**Kick-off: half-cut monocrystalline solar panel, 500 W class**

Installers of commercial roofs and small solar parks are asking us for a panel that fits the racks they already own. Please design it for 200,000 a year, as a middle-priced product. Processes and suppliers are open.

**Fit**
- Existing racks and edge clamps fix the outline: 1903 x 1134 mm and 30 mm high, each within 2 mm. Nothing may stand out behind the 30 mm.
- It is held by four M8 bolts, in pairs 1200 or 900 mm apart along the long sides. Some racks run two cross rails under the panel; others offer only four brackets.
- An M4 earth lug must fit on either long side.
- Two people carry it onto a roof: 32 kg at most.

**Electrical**
- At least 450 W under standard test conditions.
- Open-circuit voltage below 50 V, so that 25 panels can share a 1500 V DC string in winter.
- Short-circuit current below 16 A, the limit of the inverter inputs.
- One shaded cell may cost no more than 40% of the panel's voltage.
- Two leads, each reaching at least 950 mm, with latching connectors to IEC 62852.
- Class II insulation for 1500 V. Live metal stays at least 10.4 mm, along bonded joints, from any surface a hand can reach.

**Loads and environment**
- Snow: 5400 Pa on the front. Wind: 2400 Pa from behind.
- Outdoors from -40 to +85 °C for 25 years, with no maintenance beyond washing.
- Electrical joints sealed to IP68.
- Certification to IEC 61215 and IEC 61730.

Report any mounting on which a load rating does not hold, so that the installation instructions can say so.

# The design

**What the brief amounts to**

The panel covers 2.16 m². Snow is 5400 × 2.16 = 11.7 kN on the front; wind is 5.2 kN from behind. The fixed 30 mm height limits the frame's strength, and the 32 kg limit governs the glass.

**1. Cells: 120 halves, 60 in series, two paths in parallel**

Six columns of 182 x 91 mm half cells fit the width, with ten rows in each half of the length. At 4.3 W a cell that is 516 W, less about 16 W in glass and copper: 500 W. Five columns would give 100 × 4.3 = 430 W, below target.

All 120 in series would give 120 × 0.722 = 87 V. Two parallel halves of 60 give 43.3 V and 14.3 A, inside both inverter limits.

**2. Sixteen thin wires a cell**

Each half carries 6.8 A, shared by 16 copper wires of 0.3 mm. Current builds up along a wire, so its loss is that of a third of its soldered length: 120 × 6.77² × 0.0175 × (2 × 88/3)/1.13/1000 = 5 W. Wires pass from one cell's front to the next one's rear through a 1.4 mm gap; the bent part takes 1.14 mm of it.

**3. Shade: three groups, three boxes**

Two bypass diodes would drop half the voltage for one shaded cell. Three drop a third. Each diode spans two columns in both halves, and alternate columns are reversed so that each group starts and ends at the panel's middle. Ribbons 6 mm wide run there in a 12 mm gap.

One central box would need long ribbons from the outer groups and would hold 3 × 6 = 18 W of diode heat. Three small boxes put each diode where its ribbons emerge. Copper plates 0.8 mm thick carry the current and spread the heat.

**4. Two panes of 2 mm glass**

A single 3.2 mm pane with a polymer back would save 3 to 4 kg, but a polymer sheet lets moisture through over 25 years, and the cells would lie off the middle of the sheet and stretch as it bends. Between equal panes they lie within 0.02 mm of the middle.

The panes weigh 2.14 m² × 4 mm × 2.5 = 21.4 kg. Panes of 2.5 mm would add 5.3 kg and take the panel from 27.4 to 32.7 kg, over the limit.

Clear polyolefin elastomer films, 0.45 mm as cut, bury the wires. The wires stand 0.365 mm from the cells' mid-plane and the melted film is 0.52 mm thick, so 0.16 mm remains between copper and glass.

**5. A hollow frame that lets the glass move**

The rails are 6061-T6 aluminium: a 6.4 mm groove for the 5.1 mm laminate, over a closed cavity 8.8 x 17.4 mm. The glass edge stands 1.5 mm clear of the groove's bottom. From +20 to -40 °C the aluminium shrinks 14e-6 × 1897 × 60 = 1.6 mm more than the glass, or 0.8 mm an end. Silicone fills the gap and carries the load.

The long rails' 30 mm rear flange takes four 9 x 14 mm slots, two for each bolt spacing, and a 4.2 mm earth hole. The short rails need no bolts, so their flange is 18 mm.

**6. Where the snow goes**

On four bolts alone, a short rail takes a triangle of glass: 5400 × 0.567² = 1.74 kN, a moment of 1740 × 1.134/6 = 328 Nm. Its section modulus is about 980 mm³, so the stress is 335 MPa, above the alloy's proof stress of about 240 MPa. The height is fixed, so I do not chase this with metal.

On two cross rails 1200 mm apart the glass sags 21 mm and lands on them. I estimate that they then take 4 to 5 kN, leaving about 185 MPa in the frame and 50 MPa in the glass. With the rails 900 mm apart, the frame still carries about 7 kN. The wind's 5.2 kN already gives 240 MPa there, so snow gives about 240 × 7/5.2 = 320 MPa and the frame yields.

**7. Corners without screws**

Screws would need ports in the section and eight driving operations a panel. Instead, a toothed aluminium key 8.9 mm wide presses into each 8.8 mm cavity. Two dimples staked into each leg's tooth gaps lock the corner and bond it for earthing, so neither depends on the press fit alone.

**8. Sealed boxes**

The boxes are flame-retardant polycarbonate (PC V0), bedded on 1 mm of silicone set by four feet. Silicone potting covers the live metal and fills the hole in the glass. Each lead is laid down through a slot in the end wall, so it can be crimped and welded to its terminal outside the box. A clamp then closes three ribs to 5.0 mm on its 5.8 mm jacket.

**Making it at 200,000 a year**

- **Rails and keys:** extruded. Rails are anodised, mitred, then slotted and drilled; keys are sawn slices. This asks for even walls and one cavity.
- **Boxes, clamps, lids:** injection moulded, with draft and no side slides.
- **Terminals:** stamped and tinned.
- **Wires and ribbons:** solder-coated copper from the spool, bent and cut.
- **Films:** cut from the roll.
- **Sealant, beds, potting:** dispensed and cured in place.
- **Bought:** glass, cells, diodes, solar cable and connectors.

**Putting it together**

1. Solder cells and wires into twelve strings; add the ribbons.
2. Stack glass, film, strings, film and rear glass, with the ribbon tails through three holes. Laminate under vacuum at 140 °C for 14 minutes.
3. Stake the keys into the short rails, fill the grooves with silicone, press the frame on and stake the long rails.
4. Solder diodes to terminals, weld on the leads, lay these in the boxes, stake the posts, weld the clamps and crimp on the connectors.
5. Bed the boxes over the upright tails; fold and solder the tails.
6. Pot, cure and snap on the lids.

**Check against the brief**

| Target | Verdict |
|---|---|
| Outline, 30 mm height | Met unloaded: 1903 x 1134 x 30 mm; lids stop 4.4 mm and the taped connectors 2.6 mm short of the mounting plane. Under full snow the sagging glass carries the middle lid at least 17 mm past that plane, so the instructions must ask for room there |
| M8 bolts, M4 earth lug | Met: slots at both spacings, an earth hole in each long rail |
| 32 kg | Met: 27.4 kg |
| 450 W | Met by calculation: 500 W |
| Below 50 V and 16 A | Met: 43.3 V, 14.3 A |
| Shade loss 40% | Met: about 35%, a third of the voltage and the diode's 0.4 V |
| Leads 950 mm, IEC 62852 | Met: about 1040 mm of cable beyond the clamp, bought connectors |
| 10.4 mm to live metal | Met at the laminate's nearest edge, 11.9 mm, and at the lead's slot, about 12 mm of potting between terminal and wall. Not shown at the lids: the potting rises only 11 - 3.8 = 7.2 mm above the plates, and the snapped seam over it isn't bonded. That seam must be bonded too, and the whole path worked out, before release |
| Snow 5400 Pa | To be tested on cross rails 1200 mm apart. **Missed** on cross rails 900 mm apart and on four brackets |
| Wind 2400 Pa | To be tested on the 1200 mm pair: frame estimated at 170 MPa, glass at 70 MPa. **Missed** on the 900 mm pair |
| -40 to +85 °C, 25 years, IP68, class II, IEC 61215 and 61730 | To be tested |
| Middle price | Not costed |

The 900 mm pair fails because the rail overhangs by 0.50 m: 386 N × 0.50 + 2400 × 0.50³/6 = 244 Nm, or about 240 MPa at the slot, which leaves no margin. The instructions limit that pair to 1600 Pa of wind or snow, which gives 240 × 1600/2400 = 160 MPa, and brackets on the 1200 mm pair to 2400 Pa.

Lead terminals as long as the others would end 2 mm from the slotted wall, about 4 mm from a hand along the clamp's seam. At 1500 V that is too little, so both end 10 mm further in. The seam through the wall isn't bonded and doesn't count, but the potting between terminal and wall measures about 2 + 10 = 12 mm.

The diode junction is estimated at 141 °C on a 75 °C panel with full-length terminals. In the plus box the diode's tab sits on a shortened one, which keeps about 1330 of the 1620 mm² it would have at full length to spread the heat. If all 11 K/W grew in proportion, the junction would reach 75 + 6 × 11 × 1620/1330 = 155 °C, or 165 °C on a panel at 85 °C, against its 200 °C limit; this too needs a test. The plate runs little cooler, and the polycarbonate ribs and posts that hold it soften near 145 °C. Their temperature has to be calculated first; if it comes near that, the boxes need a more heat-resistant plastic.

design.py (build123d, millimetres) builds the pieces and their assembly, and ends with product, the parts list, where each made piece names the folder of its shop programs. Its other words: joins: how the copies of a body hold; order: each copy with the way it comes from, and how far; stands: false if it is held, hung or bolted down; mounted: what a wall, door or bench holds; carries: the load of its use; yearly: how many are made in a year; spec: the ratings, loads, sizes and flows of such a product; tools: tool points with their payload; harnesses: wires and cables with their ends, holds and runs, cut to length.

FILE: design.py
"""Half-cut monocrystalline solar module: 120 cells between two panes, 500 W."""
from math import pi, radians, tan

from build123d import *


LENGTH, WIDTH, DEPTH = 1903, 1134, 30
AREA_M2 = LENGTH * WIDTH / 1e6
WATTS, OPEN_VOLTS, SHORT_AMPS, SNOW_PA, WIND_PA = 500, 43.32, 14.26, 5400, 2400

# Cells: 60 in series at 0.722 V each in either half; the two halves are in parallel.
# 120 of 4.3 W give 500 W, after 8 W lost in the glass and 8 W in the copper.
COLUMNS, ROWS = 6, 10
CELL_W, CELL_H, CELL_CORNER = 182, 91, 4
CELL_T = 0.13
ROW_GAP, COLUMN_GAP, CENTRE_GAP = 1.4, 2, 12
ROW_PITCH, COLUMN_PITCH = CELL_H + ROW_GAP, CELL_W + COLUMN_GAP
STRING_L = ROWS * ROW_PITCH - ROW_GAP
GROUP_PITCH = 2 * COLUMN_PITCH

# Cell wires: a string's 16 share its 7.1 A, 0.45 A each
WIRES, WIRE_D = 16, 0.3
WIRE_LAP = CELL_H - 3  # soldered length on a cell
JOGGLE_ANGLE, JOGGLE_R = 25, 0.5
WIRE_Z = (CELL_T + WIRE_D) / 2

# Laminate
GLASS_T, GLASS_INSET, GLASS_R, TAIL_HOLE_D = 2, 3, 2, 12
GLASS_L, GLASS_W = LENGTH - 2 * GLASS_INSET, WIDTH - 2 * GLASS_INSET
FILM_STOCK = 0.45  # as cut from the roll
FILM_T = FILM_STOCK + (CELL_T + 0.015) / 2  # with its half of the cells and of the copper's mean thickness
PRINT_T = 0.03  # the white grid inside the rear glass
FRONT_Z, REAR_Z = -FILM_T - GLASS_T, FILM_T + PRINT_T + GLASS_T

# Bus ribbons
RIBBON_W, END_RIBBON_W, RIBBON_GAP = 6, 5, 3
RIBBON_T, RIBBON_R = 0.4, 0.8
RIBBON_REACH = COLUMN_PITCH - 4  # from the middle of a group
RIBBON_Z = (RIBBON_T - CELL_T) / 2
WIRE_OUT = RIBBON_GAP + RIBBON_W / 2 - 0.2  # from a string's end onto its ribbon
END_RIBBON_Y = CENTRE_GAP / 2 + STRING_L + RIBBON_GAP + END_RIBBON_W / 2
TAIL_X, TAIL_TIP_X = 2.5, 8

# Rails
OUTER_WALL, CAVITY_W, INNER_WALL = 1.5, 8.8, 1.3
RAIL_W = OUTER_WALL + CAVITY_W + INNER_WALL
LIP_T, LIP_BEVEL, EDGE_R, DIE_R = 2.8, 1, 1, 0.4
GROOVE_H, SHELF_T, RECESS_W, RECESS_H = 6.4, 1.6, 3.5, 0.3
SPILL_Y, SPILL_W, SPILL_H, LEAD_IN = 8, 3.5, 0.6, 0.6
LONG_FLANGE, SHORT_FLANGE, FLANGE_T = 30, 18, 1.8
BEAD_R, BEAD_H = 1, 0.5  # two beads in the cavity guide the key
FACE_Z = -GROOVE_H / 2 - LIP_T
BACK_Z = FACE_Z + DEPTH
CAVITY_H = DEPTH - LIP_T - GROOVE_H - SHELF_T - FLANGE_T
CAVITY_Z = BACK_Z - FLANGE_T - CAVITY_H / 2
SLOT_L, SLOT_W, SLOT_Y, SLOT_SPANS = 14, 9, 21, (1200, 900)  # four M8 bolts, at either span
SLOTS = sorted((side * span / 2, SLOT_Y) for span in SLOT_SPANS for side in (-1, 1))
HOLE_D, EARTH_HOLE, DRAIN_INSET = 4.2, (0, SLOT_Y), 60  # M4 earth lug and drains

# Corner keys
KEY_W = CAVITY_W + 0.1  # press fit over the teeth
KEY_LEG, KEY_H, KEY_NOSE = 32, CAVITY_H - 2 * BEAD_H - 0.2, 2
TEETH, TOOTH_PITCH, TOOTH_H, TOOTH_LAND = 4, 4.5, 2, 1.2
DIMPLES, DIMPLE_W, DIMPLE_H, DIMPLE_BITE = 2, 8, 1, 0.05  # in each leg's outer tooth gaps

# Junction boxes
BED_T, FOOT_D, FOOT_INSET = 1, 3, 8  # feet set the silicone between box and glass
BOX_Z = REAR_Z + BED_T
BOX_L, BOX_W, BOX_H, BOX_R, WALL, FLOOR_T, DRAFT = 100, 50, 14, 5, 2, 1.5, 1
LEAN = tan(radians(DRAFT))
POTTING_Z, WINDOW_D, ROOT_R = 11, 13, 0.6
SEAT_Z, SEAT_D, RIB_X, RIB_T, RIB_L = 3, 4.5, 15, 1.2, 26  # under the terminals
POST_X, POST_Y, POST_D, HEAD_D, HEAD_H = 28, 16, 2.5, 4.5, 1.2
PLAY, TONGUE_T, TONGUE_H = 0.2, 1.4, 2.5
HOOK_PITCH, HOOK_L, HOOK_W, HOOK_T, BARB, BARB_H = 56, 8.5, 8, 1.2, 0.8, 4
HOOK_Y = BOX_W / 2 + PLAY + BARB + HOOK_T
HOOK_LEAN = tan(radians(3))  # of a hook's sides, along which the mould's halves shut on each other
GUARD_T, DRIVER_W = 1.6, 3.5  # round each hook, with a slot for a 3 mm screwdriver

# Terminals and leads
TERMINAL_T, TERMINAL_W, TERMINAL_GAP, TERMINAL_END, TERMINAL_R = 0.8, 43, 3, 46, 0.6
LEAD_END = TERMINAL_END - 10  # a lead terminal stops short: 12 mm of potting insulate it from the slotted wall
TAB_X, TAB_ROOT, TAB_W, RELIEF_W, POST_HOLE_D = 3.5, 11, 7, 1.5, POST_D + 0.5
CRIMP_X, CRIMP_L, CRIMP_R = 24, 7, 1.1  # shut, the tang leaves the bared strands 4.06 mm2
TANG_H = pi * (CRIMP_R + TERMINAL_T / 2) + CRIMP_R
BAY_Y = (-10, 4)  # the cut-out that frees the tang and takes the jacket
TERMINAL_TOP = SEAT_Z + TERMINAL_T
CABLE_D, CABLE_Z = 5.8, TERMINAL_TOP + CRIMP_R  # solar cable EN 50618, 4 mm2

# Cable clamps: three ring ribs close to 5.0 on a jacket of 5.5 to 6.0
NOSE_L, NOSE_W, NOSE_BORE, GATE_DRAFT = 10, 13, CABLE_D + PLAY, 3
GRIP_D, GRIP_W, GRIP_PITCH = 5, 1.2, 3
WELD_L, WELD_W, WELD_H, RIDGE_H = 9, 1.4, 1, 0.45  # a tongue in a groove on either side
CLAMP_X, NOSE_X = (BOX_L + NOSE_L - WALL) / 2, BOX_L / 2 + NOSE_L

# Bypass diode, TO-263. At 14.26 A it loses 6 W through 11 K/W: its junction reaches about 141 C on a module at 75 C,
# or 155 C at most on the shorter lead terminal.
DIODE_L, DIODE_W, DIODE_H, DIODE_TAB, DIODE_Y = 9, 10.2, 4.5, 1.3, 12
LEG_L, LEG_W, LEG_T, LEG_H, LEG_PITCH, FOOT_L = 4.9, 1.2, 0.5, 3, 5.08, 2.5

# Connectors: PV female and PV male, IEC 62852
PLUG_D, PLUG_L, GLAND_D, GLAND_L, NUT_L, FLUTES, FLUTE_D = 18.8, 14, 16, 4, 18, 8, 2
SPIGOT_D, SPIGOT_L, STEP_D, STEP_L, RING_CORD = 8, 22.5, 9.2, 4.5, 1.5
SLEEVE_D, MOUTH_D, MOUTH_L, BORE_D, BORE_L, PIN_D, PIN_L = 12, 9.7, 5, 8.1, 23, 4, 9
LATCH_X, LATCH_T, LATCH_W, LATCH_L, CATCH_L, CATCH = 7, 1.2, 4, 13, 8, 0.8
PLUG_PLAY = 0.1
PLUG_BACK = PLUG_L + GLAND_L + NUT_L

# The leads, 1100 long with their ends, as looped and taped for shipping
STOW_X, STOW_Z, LOOP_X, LOOP_Z = 290, 700, 470, 420
BOX_RUN, LOOP_RUN, PLUG_RUN = 29, 983, 60

LOW = (Align.CENTER, Align.CENTER, Align.MIN)
HIGH = (Align.CENTER, Align.CENTER, Align.MAX)

# Places in the laminate. A string's +y is its plus end: outward in even columns, inward in odd ones
HALVES = (1, -1)
STRINGS = [(column, half) for column in range(COLUMNS) for half in HALVES]
LAID_AT = [Pos((column - (COLUMNS - 1) / 2) * COLUMN_PITCH, half * (STRING_L + CENTRE_GAP) / 2)
           * Rot(Z=0 if half == (-1) ** column else 180) for column, half in STRINGS]
CELL_AT = GridLocations(0, ROW_PITCH, 1, ROWS).locations
GAP_AT = GridLocations(0, ROW_PITCH, 1, ROWS - 1).locations
WIRE_AT = GridLocations(CELL_W / WIRES, 0, WIRES, 1).locations


# Laminate and frame are drawn sunny side down: z = 0 in the cells, +z to the rear.

def make_cell():
    with BuildPart() as cell:
        with BuildSketch() as wafer:
            Rectangle(CELL_W, CELL_H)
            chamfer(wafer.vertices(), CELL_CORNER)
        extrude(amount=CELL_T / 2, both=True)
    return cell.part


def wire_path(front, rear):
    """Along the sunny side, then through the gap to the rear of the next cell."""
    run = WIRE_Z / tan(radians(JOGGLE_ANGLE))
    return [(0, -front, -WIRE_Z), (0, -run, -WIRE_Z), (0, run, WIRE_Z), (0, rear, WIRE_Z)]


LINK_PATH = wire_path(WIRE_LAP + ROW_GAP / 2, WIRE_LAP + ROW_GAP / 2)
MINUS_PATH = wire_path(WIRE_OUT - ROW_GAP / 2, WIRE_LAP + ROW_GAP / 2)
PLUS_PATH = [(0, -WIRE_LAP, -WIRE_Z), (0, WIRE_OUT, -WIRE_Z)]


def joggled_wire(path):
    with BuildPart() as wire:
        with BuildLine():
            FilletPolyline(*path, radius=JOGGLE_R)
        with BuildSketch(Plane(path[0], z_dir=(0, 1, 0))):
            Circle(WIRE_D / 2)
        sweep()
    return wire.part


def make_link_wire():
    return joggled_wire(LINK_PATH)


def make_minus_wire():
    return joggled_wire(MINUS_PATH)


def make_plus_wire():
    with BuildPart() as wire:
        with BuildSketch(Plane(PLUS_PATH[0], z_dir=(0, 1, 0))):
            Circle(WIRE_D / 2)
        extrude(amount=WIRE_LAP + WIRE_OUT)
    return wire.part


def make_end_ribbon():
    with BuildPart() as ribbon:
        Box(2 * RIBBON_REACH, END_RIBBON_W, RIBBON_T)
    return ribbon.part


def ribbon_path(tails, folded=True):
    """A tail rises through the rear glass and is then folded onto its terminal."""
    top = BOX_Z + TERMINAL_TOP + RIBBON_T / 2
    fold = TAIL_TIP_X - TAIL_X - (2 - pi / 2) * RIBBON_R
    tail = [(TAIL_TIP_X, 0, top), (TAIL_X, 0, top)] if folded else [(TAIL_X, 0, top + fold)]
    tail.append((TAIL_X, 0, RIBBON_Z))
    if tails == 1:
        return tail + [(RIBBON_REACH, 0, RIBBON_Z)]
    return tail + [(GROUP_PITCH - x, y, z) for x, y, z in reversed(tail)]


def bent_ribbon(path):
    with BuildPart() as ribbon:
        with BuildLine():
            FilletPolyline(*path, radius=RIBBON_R)
        with BuildSketch(Plane(path[0], x_dir=(0, 1, 0), z_dir=Vector(path[1]) - path[0])):
            Rectangle(RIBBON_W, RIBBON_T)
        sweep()
    return ribbon.part


def make_outer_ribbon(folded=True):
    return bent_ribbon(ribbon_path(1, folded))


def make_inner_ribbon(folded=True):
    return bent_ribbon(ribbon_path(2, folded))


def ply(thickness, holes=False):
    with BuildPart() as sheet:
        with BuildSketch():
            RectangleRounded(GLASS_W, GLASS_L, GLASS_R)
            if holes:
                with GridLocations(GROUP_PITCH, 0, COLUMNS // 2, 1):
                    Circle(TAIL_HOLE_D / 2, mode=Mode.SUBTRACT)
        extrude(amount=thickness)
    return sheet.part


def make_front_glass():
    return ply(GLASS_T)


def make_rear_glass():
    return ply(GLASS_T, holes=True)


def laminated(sheet):
    """A film as it leaves the laminator: melted round cells, wires and ribbons, cross-linked and trimmed."""
    with BuildPart() as string:  # one room for a string's cells, and a narrow rectangular one for each line of wires
        Box(CELL_W, STRING_L, 2 * (FILM_T - FILM_STOCK))
        with Locations(*WIRE_AT):
            Box(WIRE_D, STRING_L + 2 * WIRE_OUT, 2 * WIRE_Z + WIRE_D)
    with BuildPart() as film:
        add(sheet)
        with Locations((0, 0, RIBBON_Z)):
            Box(2 * (GROUP_PITCH + RIBBON_REACH), RIBBON_W, RIBBON_T, mode=Mode.SUBTRACT)
            with GridLocations(GROUP_PITCH, 2 * END_RIBBON_Y, COLUMNS // 2, 2):
                Box(2 * RIBBON_REACH, END_RIBBON_W, RIBBON_T, mode=Mode.SUBTRACT)
        with Locations(*LAID_AT):
            add(string.part, mode=Mode.SUBTRACT)
    return film.part


def make_front_film():
    return laminated(Pos(Z=-FILM_T) * ply(FILM_T))


def make_rear_film():
    return laminated(ply(FILM_T, holes=True))


def groove_section():
    """The room for the laminate's edge: a flared mouth, a store of sealant in the shelf, an overflow in the lip."""
    with BuildSketch() as groove:
        with Locations((OUTER_WALL, -GROOVE_H / 2)):
            Rectangle(RAIL_W - OUTER_WALL, GROOVE_H, align=Align.MIN)
        with Locations((OUTER_WALL, GROOVE_H / 2)):
            Polygon((0, 0), (RECESS_W + 2 * RECESS_H, 0), (RECESS_W, RECESS_H), (0, RECESS_H), align=None)
        fillet(groove.vertices().group_by(Axis.X)[0], DIE_R)
        with Locations((SPILL_Y, -(GROOVE_H + SPILL_H) / 2)):
            Trapezoid(SPILL_W, SPILL_H, 45, rotation=180)
        with Locations((RAIL_W - LEAD_IN / 2, 0)):
            Trapezoid(GROOVE_H + 2 * LEAD_IN, LEAD_IN, 45, rotation=90)
    return groove.sketch


def rail_section(flange):
    groove = groove_section()
    with BuildSketch() as section:
        Polygon((0, FACE_Z), (RAIL_W - 2 * LIP_BEVEL, FACE_Z), (RAIL_W, FACE_Z + LIP_BEVEL),
                (RAIL_W, BACK_Z - FLANGE_T), (flange, BACK_Z - FLANGE_T), (flange, BACK_Z), (0, BACK_Z), align=None)
        fillet(section.vertices().filter_by(lambda corner: corner.X > EDGE_R), DIE_R)
        fillet(section.vertices().group_by(Axis.X)[0], EDGE_R)
        with Locations((OUTER_WALL + CAVITY_W / 2, CAVITY_Z)):
            RectangleRounded(CAVITY_W, CAVITY_H, DIE_R, mode=Mode.SUBTRACT)
            with GridLocations(0, CAVITY_H + 2 * (BEAD_R - BEAD_H), 1, 2):
                Circle(BEAD_R)
        add(groove, mode=Mode.SUBTRACT)
    return section.sketch


def drains(length):
    """They drain the cavity; water inside the frame runs off over the short rails' narrow flange."""
    return [(side * (length / 2 - DRAIN_INSET), OUTER_WALL + CAVITY_W / 2) for side in (-1, 1)]


def mitred(section, length):
    """One side of the frame along x, its outer face on y = 0."""
    with BuildPart() as bar:
        with BuildSketch(Plane.YZ):
            add(section)
        extrude(amount=length / 2, both=True)
        for side in (-1, 1):
            split(bisect_by=Plane((side * length / 2, 0, 0), z_dir=(-side, -1, 0)))
    return bar.part


def dimpled(rail, length):
    """The inner wall is staked into the key's tooth gaps until it bears on both flanks. That takes up any play,
    locks the corner and bonds it for earthing. The dimples lie beyond the short rail's flange, open to a straight punch."""
    ramp = TOOTH_PITCH - TOOTH_LAND
    root, tip = [ramp * (1 - (KEY_W - CAVITY_W + depth) / TOOTH_H) + DIMPLE_BITE for depth in (0, DIMPLE_H)]
    backs = [length / 2 - OUTER_WALL - KEY_LEG + (tooth + 1) * TOOTH_PITCH for tooth in range(DIMPLES)]
    with BuildPart() as locked:
        add(rail)
        for y, mode in ((RAIL_W - INNER_WALL, Mode.ADD), (RAIL_W, Mode.SUBTRACT)):
            with BuildSketch(Plane.XY.offset(CAVITY_Z)):
                with Locations(*[(x, y) for x in backs]):
                    Polygon((-DIMPLE_BITE, 0), (-DIMPLE_BITE, -DIMPLE_H), (tip, -DIMPLE_H), (root, 0), align=None)
                mirror(about=Plane.YZ)
            extrude(amount=DIMPLE_W / 2, both=True, mode=mode)
    return locked.part


def make_long_rail(staked=True):
    bar = mitred(rail_section(LONG_FLANGE), LENGTH)
    with BuildPart() as rail:
        add(bar)
        with BuildSketch(Plane.XY.offset(BACK_Z)):
            with Locations(*SLOTS):
                SlotOverall(SLOT_L, SLOT_W)
            with Locations(EARTH_HOLE, *drains(LENGTH)):
                Circle(HOLE_D / 2)
        extrude(amount=-FLANGE_T - BEAD_H, mode=Mode.SUBTRACT)
    return dimpled(rail.part, LENGTH) if staked else rail.part


def make_short_rail(staked=True):
    bar = mitred(rail_section(SHORT_FLANGE), WIDTH)
    with BuildPart() as rail:
        add(bar)
        with BuildSketch(Plane.XY.offset(BACK_Z)):
            with Locations(*drains(WIDTH)):
                Circle(HOLE_D / 2)
        extrude(amount=-FLANGE_T - BEAD_H, mode=Mode.SUBTRACT)
    return dimpled(rail.part, WIDTH) if staked else rail.part


def sealant_section():
    groove = groove_section()
    with BuildSketch() as section:
        add(groove)
        with Locations((GLASS_INSET, FRONT_Z)):
            Rectangle(RAIL_W, REAR_Z - FRONT_Z, align=Align.MIN, mode=Mode.SUBTRACT)
    return section.sketch


def make_long_sealant():
    return mitred(sealant_section(), LENGTH)


def make_short_sealant():
    return mitred(sealant_section(), WIDTH)


def make_corner_key():
    """Its teeth press into a rail's cavity by their ramps, and their square backs bear on the dimples."""
    leg = [(KEY_LEG - 2 * KEY_NOSE, 0), (KEY_LEG, KEY_NOSE), (KEY_LEG, KEY_W - TOOTH_H)]
    for tooth in range(1, TEETH + 1):
        x = KEY_LEG - tooth * TOOTH_PITCH
        leg += [(x + TOOTH_LAND, KEY_W), (x, KEY_W), (x, KEY_W - TOOTH_H)]
    leg.append((x - TOOTH_PITCH + TOOTH_LAND, KEY_W))
    with BuildPart() as key:
        with BuildSketch() as section:
            Polygon((0, 0), *leg, (KEY_W, KEY_W), *[(y, x) for x, y in reversed(leg)], align=None)
            fillet(section.vertices(), DIE_R)
        extrude(amount=KEY_H / 2, both=True)
    return key.part


# A junction box and its pieces stand on z = 0, the lead leaving toward +x.

def tub(inset, floor, radius=0):
    """The box's outline, drafted from the rim down to a floor."""
    with BuildPart() as block:
        with BuildSketch(Plane(origin=(0, 0, BOX_H), x_dir=(1, 0, 0), z_dir=(0, 0, -1))):
            RectangleRounded(BOX_L - 2 * inset, BOX_W - 2 * inset, BOX_R - inset)
        extrude(amount=BOX_H - floor, taper=DRAFT)
        if radius:
            fillet(block.edges().group_by(Axis.Z)[0], radius)
    return block.part


def over_feet():
    return GridLocations(BOX_L - 2 * FOOT_INSET, BOX_W - 2 * FOOT_INSET, 2, 2)


def hook_guard():
    """A pocket on the wall that hides a hook. The barb catches under its step, where only a screwdriver reaches it."""
    wall, step, room = BOX_W / 2, BOX_H - HOOK_L + PLAY, HOOK_W + 2 * LEAD_IN
    mouth = HOOK_Y + PLAY
    with BuildPart() as guard:
        for z, width, y0, y1, mode in ((BOX_H, room + 2 * GUARD_T, wall - WALL / 2, mouth + BARB + PLAY + GUARD_T, Mode.ADD),
                                       (BOX_H, room, wall - WALL, mouth, Mode.SUBTRACT),
                                       (step, room + 2 * LEAN * (BOX_H - step), wall, mouth + BARB + PLAY, Mode.SUBTRACT),
                                       (step, DRIVER_W, wall, BOX_W, Mode.SUBTRACT)):
            with BuildSketch(Plane.YX.offset(-z)), Locations(((y0 + y1) / 2, 0)):
                Rectangle(y1 - y0, width)
            extrude(amount=z, taper=DRAFT if mode == Mode.ADD else -DRAFT, mode=mode)
    return guard.part


def housing(staked):
    """A tub on four feet, with a window for the tails, and ribs and posts for the terminals."""
    post = [(POST_HOLE_D, SEAT_Z, TERMINAL_T, 0), (HEAD_D, TERMINAL_TOP, HEAD_H, DRAFT)]
    if not staked:
        tall = sum(height * (d / POST_D) ** 2 for d, _, height, _ in post)
        post = [(POST_D, SEAT_Z, tall, DRAFT), (POST_D - 2 * tall * LEAN, SEAT_Z + tall, LEAD_IN, 45)]
    outside, inside, guard = tub(0, 0), tub(WALL, FLOOR_T, ROOT_R), hook_guard()
    with BuildPart() as box:
        add(outside)
        add(inside, mode=Mode.SUBTRACT)
        chamfer(box.faces().sort_by(Axis.Z)[-1].inner_wires()[0].edges(), LEAD_IN)
        with PolarLocations(0, 2), GridLocations(HOOK_PITCH, 0, 2, 1):
            add(guard)
        Cylinder(WINDOW_D / 2, FLOOR_T, align=LOW, mode=Mode.SUBTRACT)
        with BuildSketch(Plane.XY.reverse()), over_feet():
            Circle(FOOT_D / 2)
        extrude(amount=BED_T, taper=DRAFT)
        with BuildSketch(Plane.XY.offset(FLOOR_T)), GridLocations(2 * RIB_X, 0, 2, 1):
            Rectangle(RIB_T, RIB_L)
        extrude(amount=SEAT_Z - FLOOR_T, taper=DRAFT)
        for d, z, height, taper in [(SEAT_D, FLOOR_T, SEAT_Z - FLOOR_T, DRAFT), *post]:
            with BuildSketch(Plane.XY.offset(z)), GridLocations(2 * POST_X, 2 * POST_Y, 2, 2):
                Circle(d / 2)
            extrude(amount=height, taper=taper)
    return box.part


def make_middle_box(staked=True):
    """A fin between the terminals bars a reversed diode; a lug on the plus end keys the box in its placing jig."""
    plain = housing(staked)
    with BuildPart() as box:
        add(plain)
        with BuildSketch(Plane.XY.offset(FLOOR_T)), Locations((0, -DIODE_Y)):
            Rectangle(FLOOR_T, DIODE_W)
        extrude(amount=TERMINAL_TOP + DIODE_H - FLOOR_T, taper=DRAFT)
        with BuildSketch(Plane.XY.offset(BOX_H).reverse()), Locations(((BOX_L + WALL) / 2, 0)):
            Rectangle(2 * WALL, WALL)
        extrude(amount=BOX_H, taper=DRAFT)
    return box.part


def cable_way():
    """The ribbed bore that cradle and clamp share."""
    with BuildPart() as way:
        with Locations(Plane.YZ.offset(CLAMP_X)), Locations((0, CABLE_Z)):
            Cylinder(NOSE_BORE / 2, NOSE_L + 2 * WALL)
        with BuildSketch(*[Plane.YZ.offset(CLAMP_X + rib * GRIP_PITCH) for rib in (-1, 0, 1)]), Locations((0, CABLE_Z)):
            Circle(NOSE_BORE)
            Circle(GRIP_D / 2, mode=Mode.SUBTRACT)
        extrude(amount=GRIP_W / 2, both=True, mode=Mode.SUBTRACT)
    return way.part


def gateway(reach=NOSE_L):
    """The tapered slot in the end wall, down which the lead is laid."""
    flare = BOX_W * tan(radians(GATE_DRAFT))
    with BuildPart() as slot:
        with BuildSketch(Plane.YZ.offset(CLAMP_X)), Locations((0, CABLE_Z)):
            Polygon((-NOSE_W / 2, 0), (NOSE_W / 2, 0), (NOSE_W / 2 + flare, BOX_W), (-NOSE_W / 2 - flare, BOX_W), align=None)
        extrude(amount=reach, both=True)
    return slot.part


def weld_tongues(welded):
    """As moulded, each has play in its groove and a 90 degree energy director, whose melt then fills that play."""
    half = (WELD_W - (0 if welded else PLAY)) / 2
    ridge = [] if welded else [(-RIDGE_H, -WELD_H), (0, -WELD_H - RIDGE_H), (RIDGE_H, -WELD_H)]
    with BuildPart() as tongues:
        with BuildSketch(Plane.YZ.offset(CLAMP_X)), Locations((0, CABLE_Z)), GridLocations((NOSE_W + NOSE_BORE) / 2, 0, 2, 1):
            Polygon((-half, 0), (-half, -WELD_H), *ridge, (half, -WELD_H), (half, 0), align=None)
        extrude(amount=(WELD_L - WELD_W) / 2 + half, both=True)
    return tongues.part


def nose(side):
    """The flanged half tube above (1) or below (-1) the lead's axis."""
    with BuildPart() as half:
        with BuildSketch(Plane.YZ.offset(NOSE_X)), Locations((0, CABLE_Z)):
            Circle(GRIP_D / 2 + WALL)
            Rectangle(NOSE_W, 2 * (WELD_H + FLOOR_T))
        extrude(amount=-NOSE_L - WALL)
        split(bisect_by=Plane((0, 0, CABLE_Z), z_dir=(0, 0, side)))
        split(bisect_by=Plane((NOSE_X, 0, CABLE_Z), z_dir=(-1, 0, -side * LEAN)))
    return half.part


def make_outer_box(staked=True):
    """The housing with a slot in its end wall and a ribbed cradle for the lead."""
    plain, cradle, rooms = housing(staked), nose(-1), [gateway(), cable_way(), weld_tongues(welded=True)]
    with BuildPart() as box:
        add([plain, cradle])
        for room in rooms:
            add(room, mode=Mode.SUBTRACT)
    return box.part


def make_box_sealant():
    with BuildPart() as bed:
        with BuildSketch():
            RectangleRounded(BOX_L, BOX_W, BOX_R)
            Circle(WINDOW_D / 2, mode=Mode.SUBTRACT)
            with over_feet():
                Circle(FOOT_D / 2, mode=Mode.SUBTRACT)
        extrude(amount=-BED_T)
    return bed.part


def make_cable_clamp(welded=True):
    """A ribbed saddle that bites the lead's jacket, with a gate that shuts the slot in the box's wall."""
    saddle, slot, way, tongues = nose(1), gateway(), cable_way(), weld_tongues(welded)
    x, height = BOX_L / 2 - WALL, BOX_H - CABLE_Z
    with BuildPart() as clamp:
        with BuildSketch(Plane.XZ), Locations((x, CABLE_Z)):
            Polygon((-height * LEAN, 0), (WALL + height * LEAN, 0), (WALL, height), (LEAD_IN, height),
                    (-LEAD_IN * LEAN, height - LEAD_IN), align=None)
        extrude(amount=NOSE_W, both=True)
        add(saddle)
        add(slot, mode=Mode.INTERSECT)
        add(way, mode=Mode.SUBTRACT)
        add(tongues)
    return clamp.part


def hook():
    y, tip = HOOK_Y + HOOK_L * LEAN, -HOOK_L - BARB_H
    with BuildPart() as arm:
        with BuildSketch(Plane.YZ):
            Polygon((HOOK_Y - HOOK_T, 0), (y - HOOK_T + PLAY, tip), (y - HOOK_T / 2, tip), (y + BARB, -HOOK_L - LEAD_IN),
                    (y + BARB, -HOOK_L), (y, -HOOK_L), (HOOK_Y, 0), align=None)
        extrude(amount=HOOK_W / 2, both=True)
        for side in (-1, 1):
            split(bisect_by=Plane((side * HOOK_W / 2, 0, 0), z_dir=(-side, 0, HOOK_LEAN)))
    return arm.part


def make_lid():
    """Lies on the rim at z = 0. Its chamfered tongue centres it, and four barbs spring out under the guards' steps."""
    arm = hook()
    with BuildPart() as lid:
        with BuildSketch():
            RectangleRounded(BOX_L, BOX_W, BOX_R)
            with GridLocations(HOOK_PITCH, 0, 2, 1):
                Rectangle(HOOK_W, 2 * HOOK_Y)
        extrude(amount=WALL, taper=DRAFT)
        with BuildSketch(Plane.YX):
            for inset, mode in ((WALL + PLAY, Mode.ADD), (WALL + PLAY + TONGUE_T, Mode.SUBTRACT)):
                RectangleRounded(BOX_W - 2 * inset, BOX_L - 2 * inset, BOX_R - inset, mode=mode)
        extrude(amount=TONGUE_H, taper=DRAFT)
        chamfer(lid.faces().sort_by(Axis.Z)[0].outer_wire().edges(), LEAD_IN)
        fillet(lid.faces().sort_by_distance((0, 0, 0))[0].edges(), ROOT_R)
        with PolarLocations(0, 2), GridLocations(HOOK_PITCH, 0, 2, 1):
            add(arm)
    return lid.part


def terminal_plate(end=TERMINAL_END):
    """A heat spreader. Two slots free a tab for the ribbon's tail, so that soldering leaves the rest cool."""
    with BuildSketch() as plate:
        with Locations((TERMINAL_GAP / 2, 0)):
            Rectangle(end - TERMINAL_GAP / 2, TERMINAL_W, align=(Align.MIN, Align.CENTER))
        Rectangle(2 * TAB_X, TAB_W, mode=Mode.SUBTRACT)
        with GridLocations(0, TAB_W + RELIEF_W, 1, 2):
            Rectangle(2 * TAB_ROOT, RELIEF_W, mode=Mode.SUBTRACT)
        fillet(plate.vertices(), TERMINAL_R)
        with Locations((POST_X, POST_Y), (POST_X, -POST_Y)):
            Circle(POST_HOLE_D / 2, mode=Mode.SUBTRACT)
    return plate.sketch


def make_terminal():
    plate = terminal_plate()
    with BuildPart() as terminal:
        extrude(plate, amount=TERMINAL_T)
    return terminal.part


def bay_outline(tang=0):
    """The lead terminal's cut-out as (x, y, radius), round a flat tang of that length."""
    (near, far), r, out, end = BAY_Y, TERMINAL_R, LEAD_END + TERMINAL_R, CRIMP_X + CRIMP_L
    return [(out, far + RELIEF_W, 0), (LEAD_END, far + RELIEF_W, 0), (LEAD_END, far, r), (end, far, r),
            (end, -tang, 0), (CRIMP_X, -tang, 0), (CRIMP_X, TERMINAL_T, r), (CRIMP_X - RELIEF_W, TERMINAL_T, r),
            (CRIMP_X - RELIEF_W, near, r), (LEAD_END, near, r), (LEAD_END, near - RELIEF_W, 0), (out, near - RELIEF_W, 0)]


def make_lead_terminal(crimped=True):
    """The bared core is laid against an upright tang, which is rolled shut over it and resistance-welded."""
    plate, outer = terminal_plate(LEAD_END), CRIMP_R + TERMINAL_T
    with BuildPart() as terminal:
        with BuildSketch() as flat:
            add(plate)
            Polygon(*[(x, y) for x, y, _ in bay_outline()], align=None, mode=Mode.SUBTRACT)
            fillet([flat.vertices().sort_by_distance((x, y, 0))[0] for x, y, r in bay_outline() if r], TERMINAL_R)
        extrude(amount=TERMINAL_T)
        with BuildSketch(Plane.YZ.offset(CRIMP_X)), Locations((0, outer)):
            Circle(outer)
            Circle(CRIMP_R, mode=Mode.SUBTRACT)
            if crimped:
                Rectangle(outer, outer, align=(Align.MIN, Align.MAX), mode=Mode.SUBTRACT)
                with Locations((CRIMP_R, 0)):
                    Rectangle(TERMINAL_T, CRIMP_R, align=(Align.MIN, Align.MAX))
            else:
                Rectangle(outer, outer, align=Align.MAX, mode=Mode.INTERSECT)
                with Locations((-outer, 0)):
                    Rectangle(TERMINAL_T, TANG_H, align=Align.MIN)
        extrude(amount=CRIMP_L)
    return terminal.part


def make_diode():
    """The cathode tab lies toward +x, the two anode legs toward -x."""
    with BuildPart() as diode:
        Box(DIODE_L, DIODE_W, DIODE_H, align=(Align.MIN, Align.CENTER, Align.MIN))
        Box(DIODE_L + DIODE_TAB, DIODE_W, DIODE_TAB, align=(Align.MIN, Align.CENTER, Align.MIN))
        knee = FOOT_L - LEG_L
        with BuildSketch(*[Plane.XZ.offset(side * LEG_PITCH / 2) for side in (-1, 1)]):
            Polygon((-LEG_L, 0), (knee, 0), (knee, LEG_H - LEG_T), (0, LEG_H - LEG_T), (0, LEG_H),
                    (knee - LEG_T, LEG_H), (knee - LEG_T, LEG_T), (-LEG_L, LEG_T), align=None)
        extrude(amount=LEG_W / 2, both=True)
    return diode.part


def potting(side):
    """Fills the hole in the glass and the box up to the lid's tongue; side is -1, 0 or 1, from minus to plus."""
    turn, about = Rot(Z=180 if side < 0 else 0), Rot(Z=180)
    seat, tail = Pos(Z=SEAT_Z), Pos(Z=-BOX_Z) * make_outer_ribbon()
    buried = [housing(staked=True) if side else make_middle_box(), tail, about * tail,
              Pos(0, DIODE_Y, TERMINAL_TOP) * make_diode(), turn * about * seat * make_terminal(),
              turn * seat * (make_lead_terminal() if side else make_terminal())]
    with BuildPart() as fill:
        add(tub(WALL, FLOOR_T, ROOT_R))
        split(bisect_by=Plane.XY.offset(POTTING_Z), keep=Keep.BOTTOM)
        with Locations((0, 0, -BED_T)):
            Cylinder(WINDOW_D / 2, BED_T + FLOOR_T, align=LOW)
            Cylinder(TAIL_HOLE_D / 2, REAR_Z, align=HIGH)
        for piece in buried:
            add(piece, mode=Mode.SUBTRACT)
        if side:
            for x, radius in ((CRIMP_X, 1.5 * CRIMP_R), (CRIMP_X + CRIMP_L, NOSE_BORE / 2)):  # it wets the lead all round
                with BuildSketch(Plane.YZ.offset(side * x)), Locations((0, CABLE_Z)):
                    Circle(radius)
                extrude(amount=side * BOX_L / 2, mode=Mode.SUBTRACT)
    return fill.part


def make_minus_potting():
    return potting(-1)


def make_middle_potting():
    return potting(0)


def make_plus_potting():
    return potting(1)


# The connectors point to +z, and their cable enters at z = 0.

def gland_body():
    with BuildPart() as body:
        with BuildSketch():
            Circle(PLUG_D / 2)
            with PolarLocations(PLUG_D / 2, FLUTES):
                Circle(FLUTE_D / 2, mode=Mode.SUBTRACT)
        extrude(amount=NUT_L)
        Cylinder(GLAND_D / 2, PLUG_BACK, align=LOW)
        with Locations((0, 0, PLUG_BACK)):
            Cylinder(PLUG_D / 2, PLUG_L, align=HIGH)
    return body.part


def make_female_connector():
    body = gland_body()
    with BuildPart() as plug:
        add(body)
        with Locations((0, 0, PLUG_BACK)):
            Cylinder(SPIGOT_D / 2, SPIGOT_L, align=LOW)
            Cylinder(STEP_D / 2, STEP_L, align=LOW)
            with Locations((0, 0, STEP_L - RING_CORD)):
                Torus((MOUTH_D - RING_CORD) / 2 + PLUG_PLAY, RING_CORD / 2)
            Cylinder(PIN_D / 2, SPIGOT_L, align=LOW, mode=Mode.SUBTRACT)
        back = LATCH_X + LATCH_T
        with BuildSketch(Plane.XZ):
            with Locations((0, PLUG_BACK)):
                Polygon((LATCH_X, 0), (back, 0), (back, CATCH_L), (back + CATCH, CATCH_L),
                        (back - LATCH_T / 2, LATCH_L), (LATCH_X, LATCH_L), align=None)
            mirror(about=Plane.YZ)
        extrude(amount=LATCH_W / 2, both=True)
    return plug.part


def make_male_connector():
    body, mouth = gland_body(), PLUG_BACK + BORE_L
    with BuildPart() as plug:
        add(body)
        with Locations((0, 0, PLUG_BACK)):
            Box(PLUG_D, LATCH_W + 2 * WALL, BORE_L, align=LOW)
            Box(2 * (LATCH_X + LATCH_T + PLUG_PLAY), LATCH_W + 2 * PLUG_PLAY, BORE_L, align=LOW, mode=Mode.SUBTRACT)
            Box(PLUG_D, LATCH_W + 2 * PLUG_PLAY, BORE_L - CATCH_L + PLUG_PLAY, align=LOW, mode=Mode.SUBTRACT)
            Cylinder(SLEEVE_D / 2, BORE_L, align=LOW)
        with Locations((0, 0, mouth)):
            CounterBoreHole(BORE_D / 2, MOUTH_D / 2, MOUTH_L, BORE_L)
        with Locations((0, 0, PLUG_BACK)):
            Cylinder(PIN_D / 2, PIN_L, align=LOW)
    return plug.part


# Places. The module stands on a short rail, sunny side to -y, plus lead at +x.
MODULE = Pos(Z=LENGTH / 2) * Rot(X=-90)
STRING_AT = [MODULE * at for at in LAID_AT]
GROUP_AT = [MODULE * Pos(X=side * GROUP_PITCH) for side in (-1, 0, 1)]
SITE_AT = [group * Pos(Z=BOX_Z) for group in GROUP_AT]
OUTER_AT = [SITE_AT[0] * Rot(Z=180), SITE_AT[2]]
TERMINAL_AT = [SITE_AT[0], SITE_AT[1] * Rot(Z=180), SITE_AT[1], SITE_AT[2] * Rot(Z=180)]
LONG_AT = [MODULE * Rot(Z=angle) * Pos(Y=-WIDTH / 2) for angle in (-90, 90)]
SHORT_AT = [MODULE * Rot(Z=angle) * Pos(Y=-LENGTH / 2) for angle in (180, 0)]
KEY_AT = [rail * Pos(side * (WIDTH / 2 - OUTER_WALL), OUTER_WALL, CAVITY_Z) * Rot(Z=angle)
          for rail in SHORT_AT for side, angle in ((-1, 0), (1, 90))]
CABLE_Y, PLUG_Y = BOX_Z + CABLE_Z, REAR_Z + PLUG_D / 2

if __name__ == "__main__":
    cell, link_wire, minus_wire, plus_wire = make_cell(), make_link_wire(), make_minus_wire(), make_plus_wire()
    end_ribbon, outer_ribbon, inner_ribbon = make_end_ribbon(), make_outer_ribbon(), make_inner_ribbon()
    long_rail, short_rail, key = make_long_rail(), make_short_rail(), make_corner_key()
    long_sealant, short_sealant = make_long_sealant(), make_short_sealant()
    outer_box, clamp, lid, box_sealant = make_outer_box(), make_cable_clamp(), make_lid(), make_box_sealant()
    terminal, lead_terminal, diode = make_terminal(), make_lead_terminal(), make_diode()
    assembly = Compound(children=[
        *[at * long_rail for at in LONG_AT],  # Long rail
        *[at * short_rail for at in SHORT_AT],  # Short rail
        *[at * key for at in KEY_AT],  # Corner key
        *[at * long_sealant for at in LONG_AT],  # Long sealant
        *[at * short_sealant for at in SHORT_AT],  # Short sealant
        MODULE * Pos(Z=FRONT_Z) * make_front_glass(),  # Front glass-1
        MODULE * make_front_film(),  # Front film-1
        MODULE * make_rear_film(),  # Rear film-1
        MODULE * Pos(Z=REAR_Z - GLASS_T) * make_rear_glass(),  # Rear glass-1
        *[at * row * cell for at in STRING_AT for row in CELL_AT],  # Cell
        *[at * gap * x * link_wire for at in STRING_AT for gap in GAP_AT for x in WIRE_AT],  # Link wire
        *[at * Pos(Y=-ROWS * ROW_PITCH / 2) * x * minus_wire for at in STRING_AT for x in WIRE_AT],  # Minus wire
        *[at * Pos(Y=STRING_L / 2) * x * plus_wire for at in STRING_AT for x in WIRE_AT],  # Plus wire
        *[at * Pos(0, half * END_RIBBON_Y, RIBBON_Z) * end_ribbon for at in GROUP_AT for half in HALVES],  # End ribbon
        *[at * Pos(Z=-BOX_Z) * outer_ribbon for at in OUTER_AT],  # Outer ribbon
        *[at * inner_ribbon for at in GROUP_AT[:2]],  # Inner ribbon
        *[at * box_sealant for at in SITE_AT],  # Box sealant
        *[at * outer_box for at in OUTER_AT],  # Outer box
        SITE_AT[1] * make_middle_box(),  # Middle box-1
        *[at * Pos(Z=SEAT_Z) * terminal for at in TERMINAL_AT],  # Terminal
        *[at * Pos(Z=SEAT_Z) * lead_terminal for at in OUTER_AT],  # Lead terminal
        *[at * Pos(0, DIODE_Y, TERMINAL_TOP) * diode for at in SITE_AT],  # Diode
        *[at * clamp for at in OUTER_AT],  # Cable clamp
        SITE_AT[0] * make_minus_potting(),  # Minus potting-1
        SITE_AT[1] * make_middle_potting(),  # Middle potting-1
        SITE_AT[2] * make_plus_potting(),  # Plus potting-1
        *[at * Pos(Z=BOX_H) * lid for at in SITE_AT],  # Lid
        Pos(-STOW_X, PLUG_Y, STOW_Z) * make_male_connector(),  # Male connector-1
        Pos(STOW_X, PLUG_Y, STOW_Z) * make_female_connector(),  # Female connector-1
    ])


def made(material, finish, *names, **more):
    return {name: {"folder": name.lower().replace(" ", "_"), "material": material, "finish": finish, **more}
            for name in names}


def copies(name, count, batch=0):
    return [f"{name}-{batch * count + n + 1}" for n in range(count)]


def put(*names, way=(0, 1, 0)):
    return {"put": list(names), "from": way, "travel": 60}


def pour(*names):
    return {"put": list(names), "in_place": "poured"}


# The circuit from minus to plus: each box's terminals bridge two neighbouring centre ribbons
CENTRE_RIBBONS = ["Outer ribbon-1", "Inner ribbon-1", "Inner ribbon-2", "Outer ribbon-2"]
BOXES = [("Outer box-1", "Minus potting-1", ["Lead terminal-1", "Terminal-1"]),
         ("Middle box-1", "Middle potting-1", ["Terminal-2", "Terminal-3"]),
         ("Outer box-2", "Plus potting-1", ["Terminal-4", "Lead terminal-2"])]
CONNECTORS = {"Outer box-1": "Male connector-1", "Outer box-2": "Female connector-1"}

# The films are their own glue: in 14 minutes under vacuum at 140 C they melt and cross-link
joins = [["Front glass-1", "Front film-1", "glue"], ["Front film-1", "Rear film-1", "glue"],
         ["Rear film-1", "Rear glass-1", "glue"]]

# Each string is soldered from its plus end back, wires and cells in turn
layers = [[] for _ in range(2 * ROWS + 1)]
for n, (column, half) in enumerate(STRINGS):
    cells = copies("Cell", ROWS, n)
    wires = [copies("Minus wire", WIRES, n), *[copies("Link wire", WIRES, n * (ROWS - 1) + gap) for gap in range(ROWS - 1)],
             copies("Plus wire", WIRES, n)]
    centre, end = CENTRE_RIBBONS[(column + 1) // 2], copies("End ribbon", 2, column // 2)[HALVES.index(half)]
    chain = [end, *cells, centre] if column % 2 else [centre, *cells, end]
    for row, batch in enumerate(wires):
        joins += [[pad, wire, "solder"] for wire in batch for pad in chain[row:row + 2]]
        layers[2 * row] += batch
    for row, name in enumerate(cells):
        joins += [[name, "Front film-1", "glue"], [name, "Rear film-1", "glue"]]
        layers[2 * row + 1].append(name)

order = [{"group": "strings", "steps": [*[put(*layer) for layer in reversed(layers)],
                                        put(*copies("End ribbon", COLUMNS), *CENTRE_RIBBONS)]},
         {"group": "vacuum lamination", "steps": [put("Front glass-1"), put("Front film-1"), put("@strings"),
                                                  put("Rear film-1"), put("Rear glass-1")]},
         put("@vacuum lamination")]

# The keys are staked into the loose short rails. The framing press shuts the mitres, and its punches, which run
# beside the short rails and parallel to the glass, stake the long ones.
# Each sealant is itself the glue: it is pushed onto the glass wet, but drawn as cured
for kind in ("Long", "Short"):
    for n, side in enumerate((-1, 1)):
        rail, sealant = f"{kind} rail-{n + 1}", f"{kind} sealant-{n + 1}"
        joins += [[sealant, other, "glue"] for other in (rail, "Front glass-1", "Rear glass-1")]
        steps = [put(rail)]
        if kind == "Short":
            for name, x in zip(copies("Corner key", 2, n), (-side, side)):
                for holder in (rail, "Long rail-1" if x < 0 else "Long rail-2"):
                    joins += [[holder, name, "stake"], [name, holder, "press"]]  # tight across its teeth only
                steps.append(put(name, way=(x, 0, 0)))
        order += [{"group": f"{kind} side {n + 1}", "steps": [*steps, pour(sealant)]},
                  put(f"@{kind} side {n + 1}", way=(side, 0, 0) if kind == "Long" else (0, 0, side))]

# Diode and lead are joined to their terminals before these meet plastic. The boxes are built aside,
# bedded on the glass, soldered to the tails, potted and shut.
# The tails stand upright as a box goes over them and are folded after; bed and potting stick by themselves
for n, (box, fill, terminals) in enumerate(BOXES):
    bed, bypass = f"Box sealant-{n + 1}", f"Diode-{n + 1}"
    joins += [[bed, "Rear glass-1", "glue"], [bed, box, "glue"], [fill, box, "glue"], [f"Lid-{n + 1}", box, "snap"]]
    for name, ribbon in zip(terminals, CENTRE_RIBBONS[n:]):
        joins += [[box, name, "stake"], [bypass, name, "solder"], [ribbon, name, "solder"]]
    steps = [put(box), put(f"@bypass {n + 1}")]
    if box in CONNECTORS:
        saddle = box.replace("Outer box", "Cable clamp")
        joins.append([saddle, box, "weld"])  # ultrasonic
        # A connector is crimped on its lead and hangs by that alone; its contact and gland are not drawn
        steps += [put(saddle), put(CONNECTORS[box], way=(0, 0, 1))]
    order += [{"group": f"bypass {n + 1}", "steps": [put(*terminals), put(bypass)]},
              {"group": f"box {n + 1}", "steps": steps}, pour(bed), put(f"@box {n + 1}")]
order += [pour(*[fill for _, fill, _ in BOXES]), put(*copies("Lid", len(BOXES)))]


def lead(n, side, net):
    """Crimped and resistance-welded to its terminal, laid in with it, clamped, and hung in a loop behind the glass."""
    middle, out, connector = LENGTH / 2, [side, 0, 0], CONNECTORS[f"Outer box-{n}"]
    loop = [[side * x, CABLE_Y, z] for x, z in ((LOOP_X, STOW_Z), (LOOP_X, LOOP_Z), (STOW_X, LOOP_Z))]
    return {"name": f"Lead {net}", "after": f"Diode-{2 + side}",
            "ends": {"box": {"on": f"Lead terminal-{n}", "by": "weld", "out": out,
                             "at": [side * (GROUP_PITCH + CRIMP_X), CABLE_Y, middle]},
                     "plug": {"on": connector, "drawn": connector, "by": "MC4", "out": [0, 0, -1],
                              "at": [side * STOW_X, PLUG_Y, STOW_Z]}},
            "holds": {"clamp": {"by": f"Cable clamp-{n}", "after": f"Cable clamp-{n}", "along": out,
                                "at": [side * (GROUP_PITCH + CLAMP_X), CABLE_Y, middle]},
                      "tape": {"by": "tape", "on": "Rear glass-1", "along": [0, 0, 1],
                               "at": [side * STOW_X, REAR_Z + CABLE_D / 2, STOW_Z - PLUG_RUN]}},
            "runs": [["box", BOX_RUN, "clamp", LOOP_RUN, *loop, "tape", PLUG_RUN, "plug"]],
            "cables": [{"kind": "1x4 solar cable 1500 V", "d": CABLE_D, "from": "box", "to": "plug",
                        "cores": [[net, "1", "1", "black", SHORT_AMPS]]}]}


product = {
    "name": "Half-cut monocrystalline solar module, 500 W",
    "yearly": 200000,
    "pieces": {
        **made("aluminium 6061-T6", "#101012 anodised aluminium", "Long rail", "Short rail", set=True),
        **made("aluminium 6061-T6", "aluminium", "Corner key"),
        **made("silicone", "black rubber", "Long sealant", "Short sealant", "Box sealant"),
        # The potting is a filled two-part silicone rubber of 0.7 W/mK
        **made("silicone", "white rubber", "Minus potting", "Middle potting", "Plus potting"),
        # The films are clear, cross-linking polyolefin elastomer (POE)
        **made("TPE", "clear", "Front film", "Rear film"),
        # Wires and ribbons come solder-coated on the spool; only the terminals are tinned after forming
        **made("copper ETP", "tin", "Link wire", "Minus wire", "Plus wire", "End ribbon", "Terminal"),
        **made("copper ETP", "tin", "Outer ribbon", "Inner ribbon", "Lead terminal", set=True),
        **made("PC V0", "black plastic", "Outer box", "Middle box", "Cable clamp", set=True),
        **made("PC V0", "black plastic", "Lid"),
        "Front glass": {"bought": f"tempered low-iron glass {GLASS_L} x {GLASS_W} x {GLASS_T}, anti-reflective",
                        "material": "glass", "finish": "clear"},
        "Rear glass": {"bought": f"tempered glass {GLASS_L} x {GLASS_W} x {GLASS_T}, three holes, printed white grid",
                       "material": "glass", "finish": "white paint"},  # it is clear behind each cell
        "Cell": {"bought": "half-cut n-type solar cell 182 x 91, 16 busbars, 0.72 V 4.3 W", "material": "crystal silicon",
                 "finish": "#18181a plastic", "grams": 5},  # dark nitride on silicon
        "Diode": {"bought": "Schottky bypass diode 45 V 30 A, TO-263, junction 200 C in bypass",
                  "finish": "black plastic", "grams": 1.5},
        "Male connector": {"bought": "PV male connector 1500 V 30 A, IP68", "finish": "black plastic", "grams": 11},
        "Female connector": {"bought": "PV female connector 1500 V 30 A, IP68", "finish": "black plastic", "grams": 11},
    },
    "joins": joins,
    "order": order,
    "harnesses": [lead(1, -1, "PV-"), lead(2, 1, "PV+")],
    "stands": False,
    # Held by four bolts on two cross rails of the roof
    # The snow rating needs these cross rails: the glass lands on them, with 50 MPa in it and 185 MPa in the frame.
    # On the bolts alone (wind, brackets, lengthwise rails) it bears 2400 Pa, with 170 MPa in the frame.
    "mounted": copies("Long rail", 2),
    "carries": [{"on": ["Front glass-1"], "newtons": round(SNOW_PA * AREA_M2), "way": [0, 1, 0]}],
    # Volts at open circuit, amps at short circuit, ka the outside 30 A string fuse, ip of boxes and connectors.
    "spec": {"size": [WIDTH, DEPTH, LENGTH], "grams": 27400, "watts": WATTS, "volts": OPEN_VOLTS, "amps": SHORT_AMPS,
             "hz": 0, "system_volts": 1500, "ka": 0.03, "cooling": "natural air", "ip": "IP68",
             "mates": [["Female connector-1", "PV female"], ["Male connector-1", "PV male"],
                       *[[rail, f"holes {SLOT_SPANS[0]}"] for rail in copies("Long rail", 2)]],
             "swap": {"pull": [0, -1, 0], "grip": "Long rail-1", "release": "M8 bolts", "live": False, "tools": True},
             "loads": [{"on": "Rear glass-1", "newtons": round(WIND_PA * AREA_M2), "way": [0, -1, 0]}]},
}
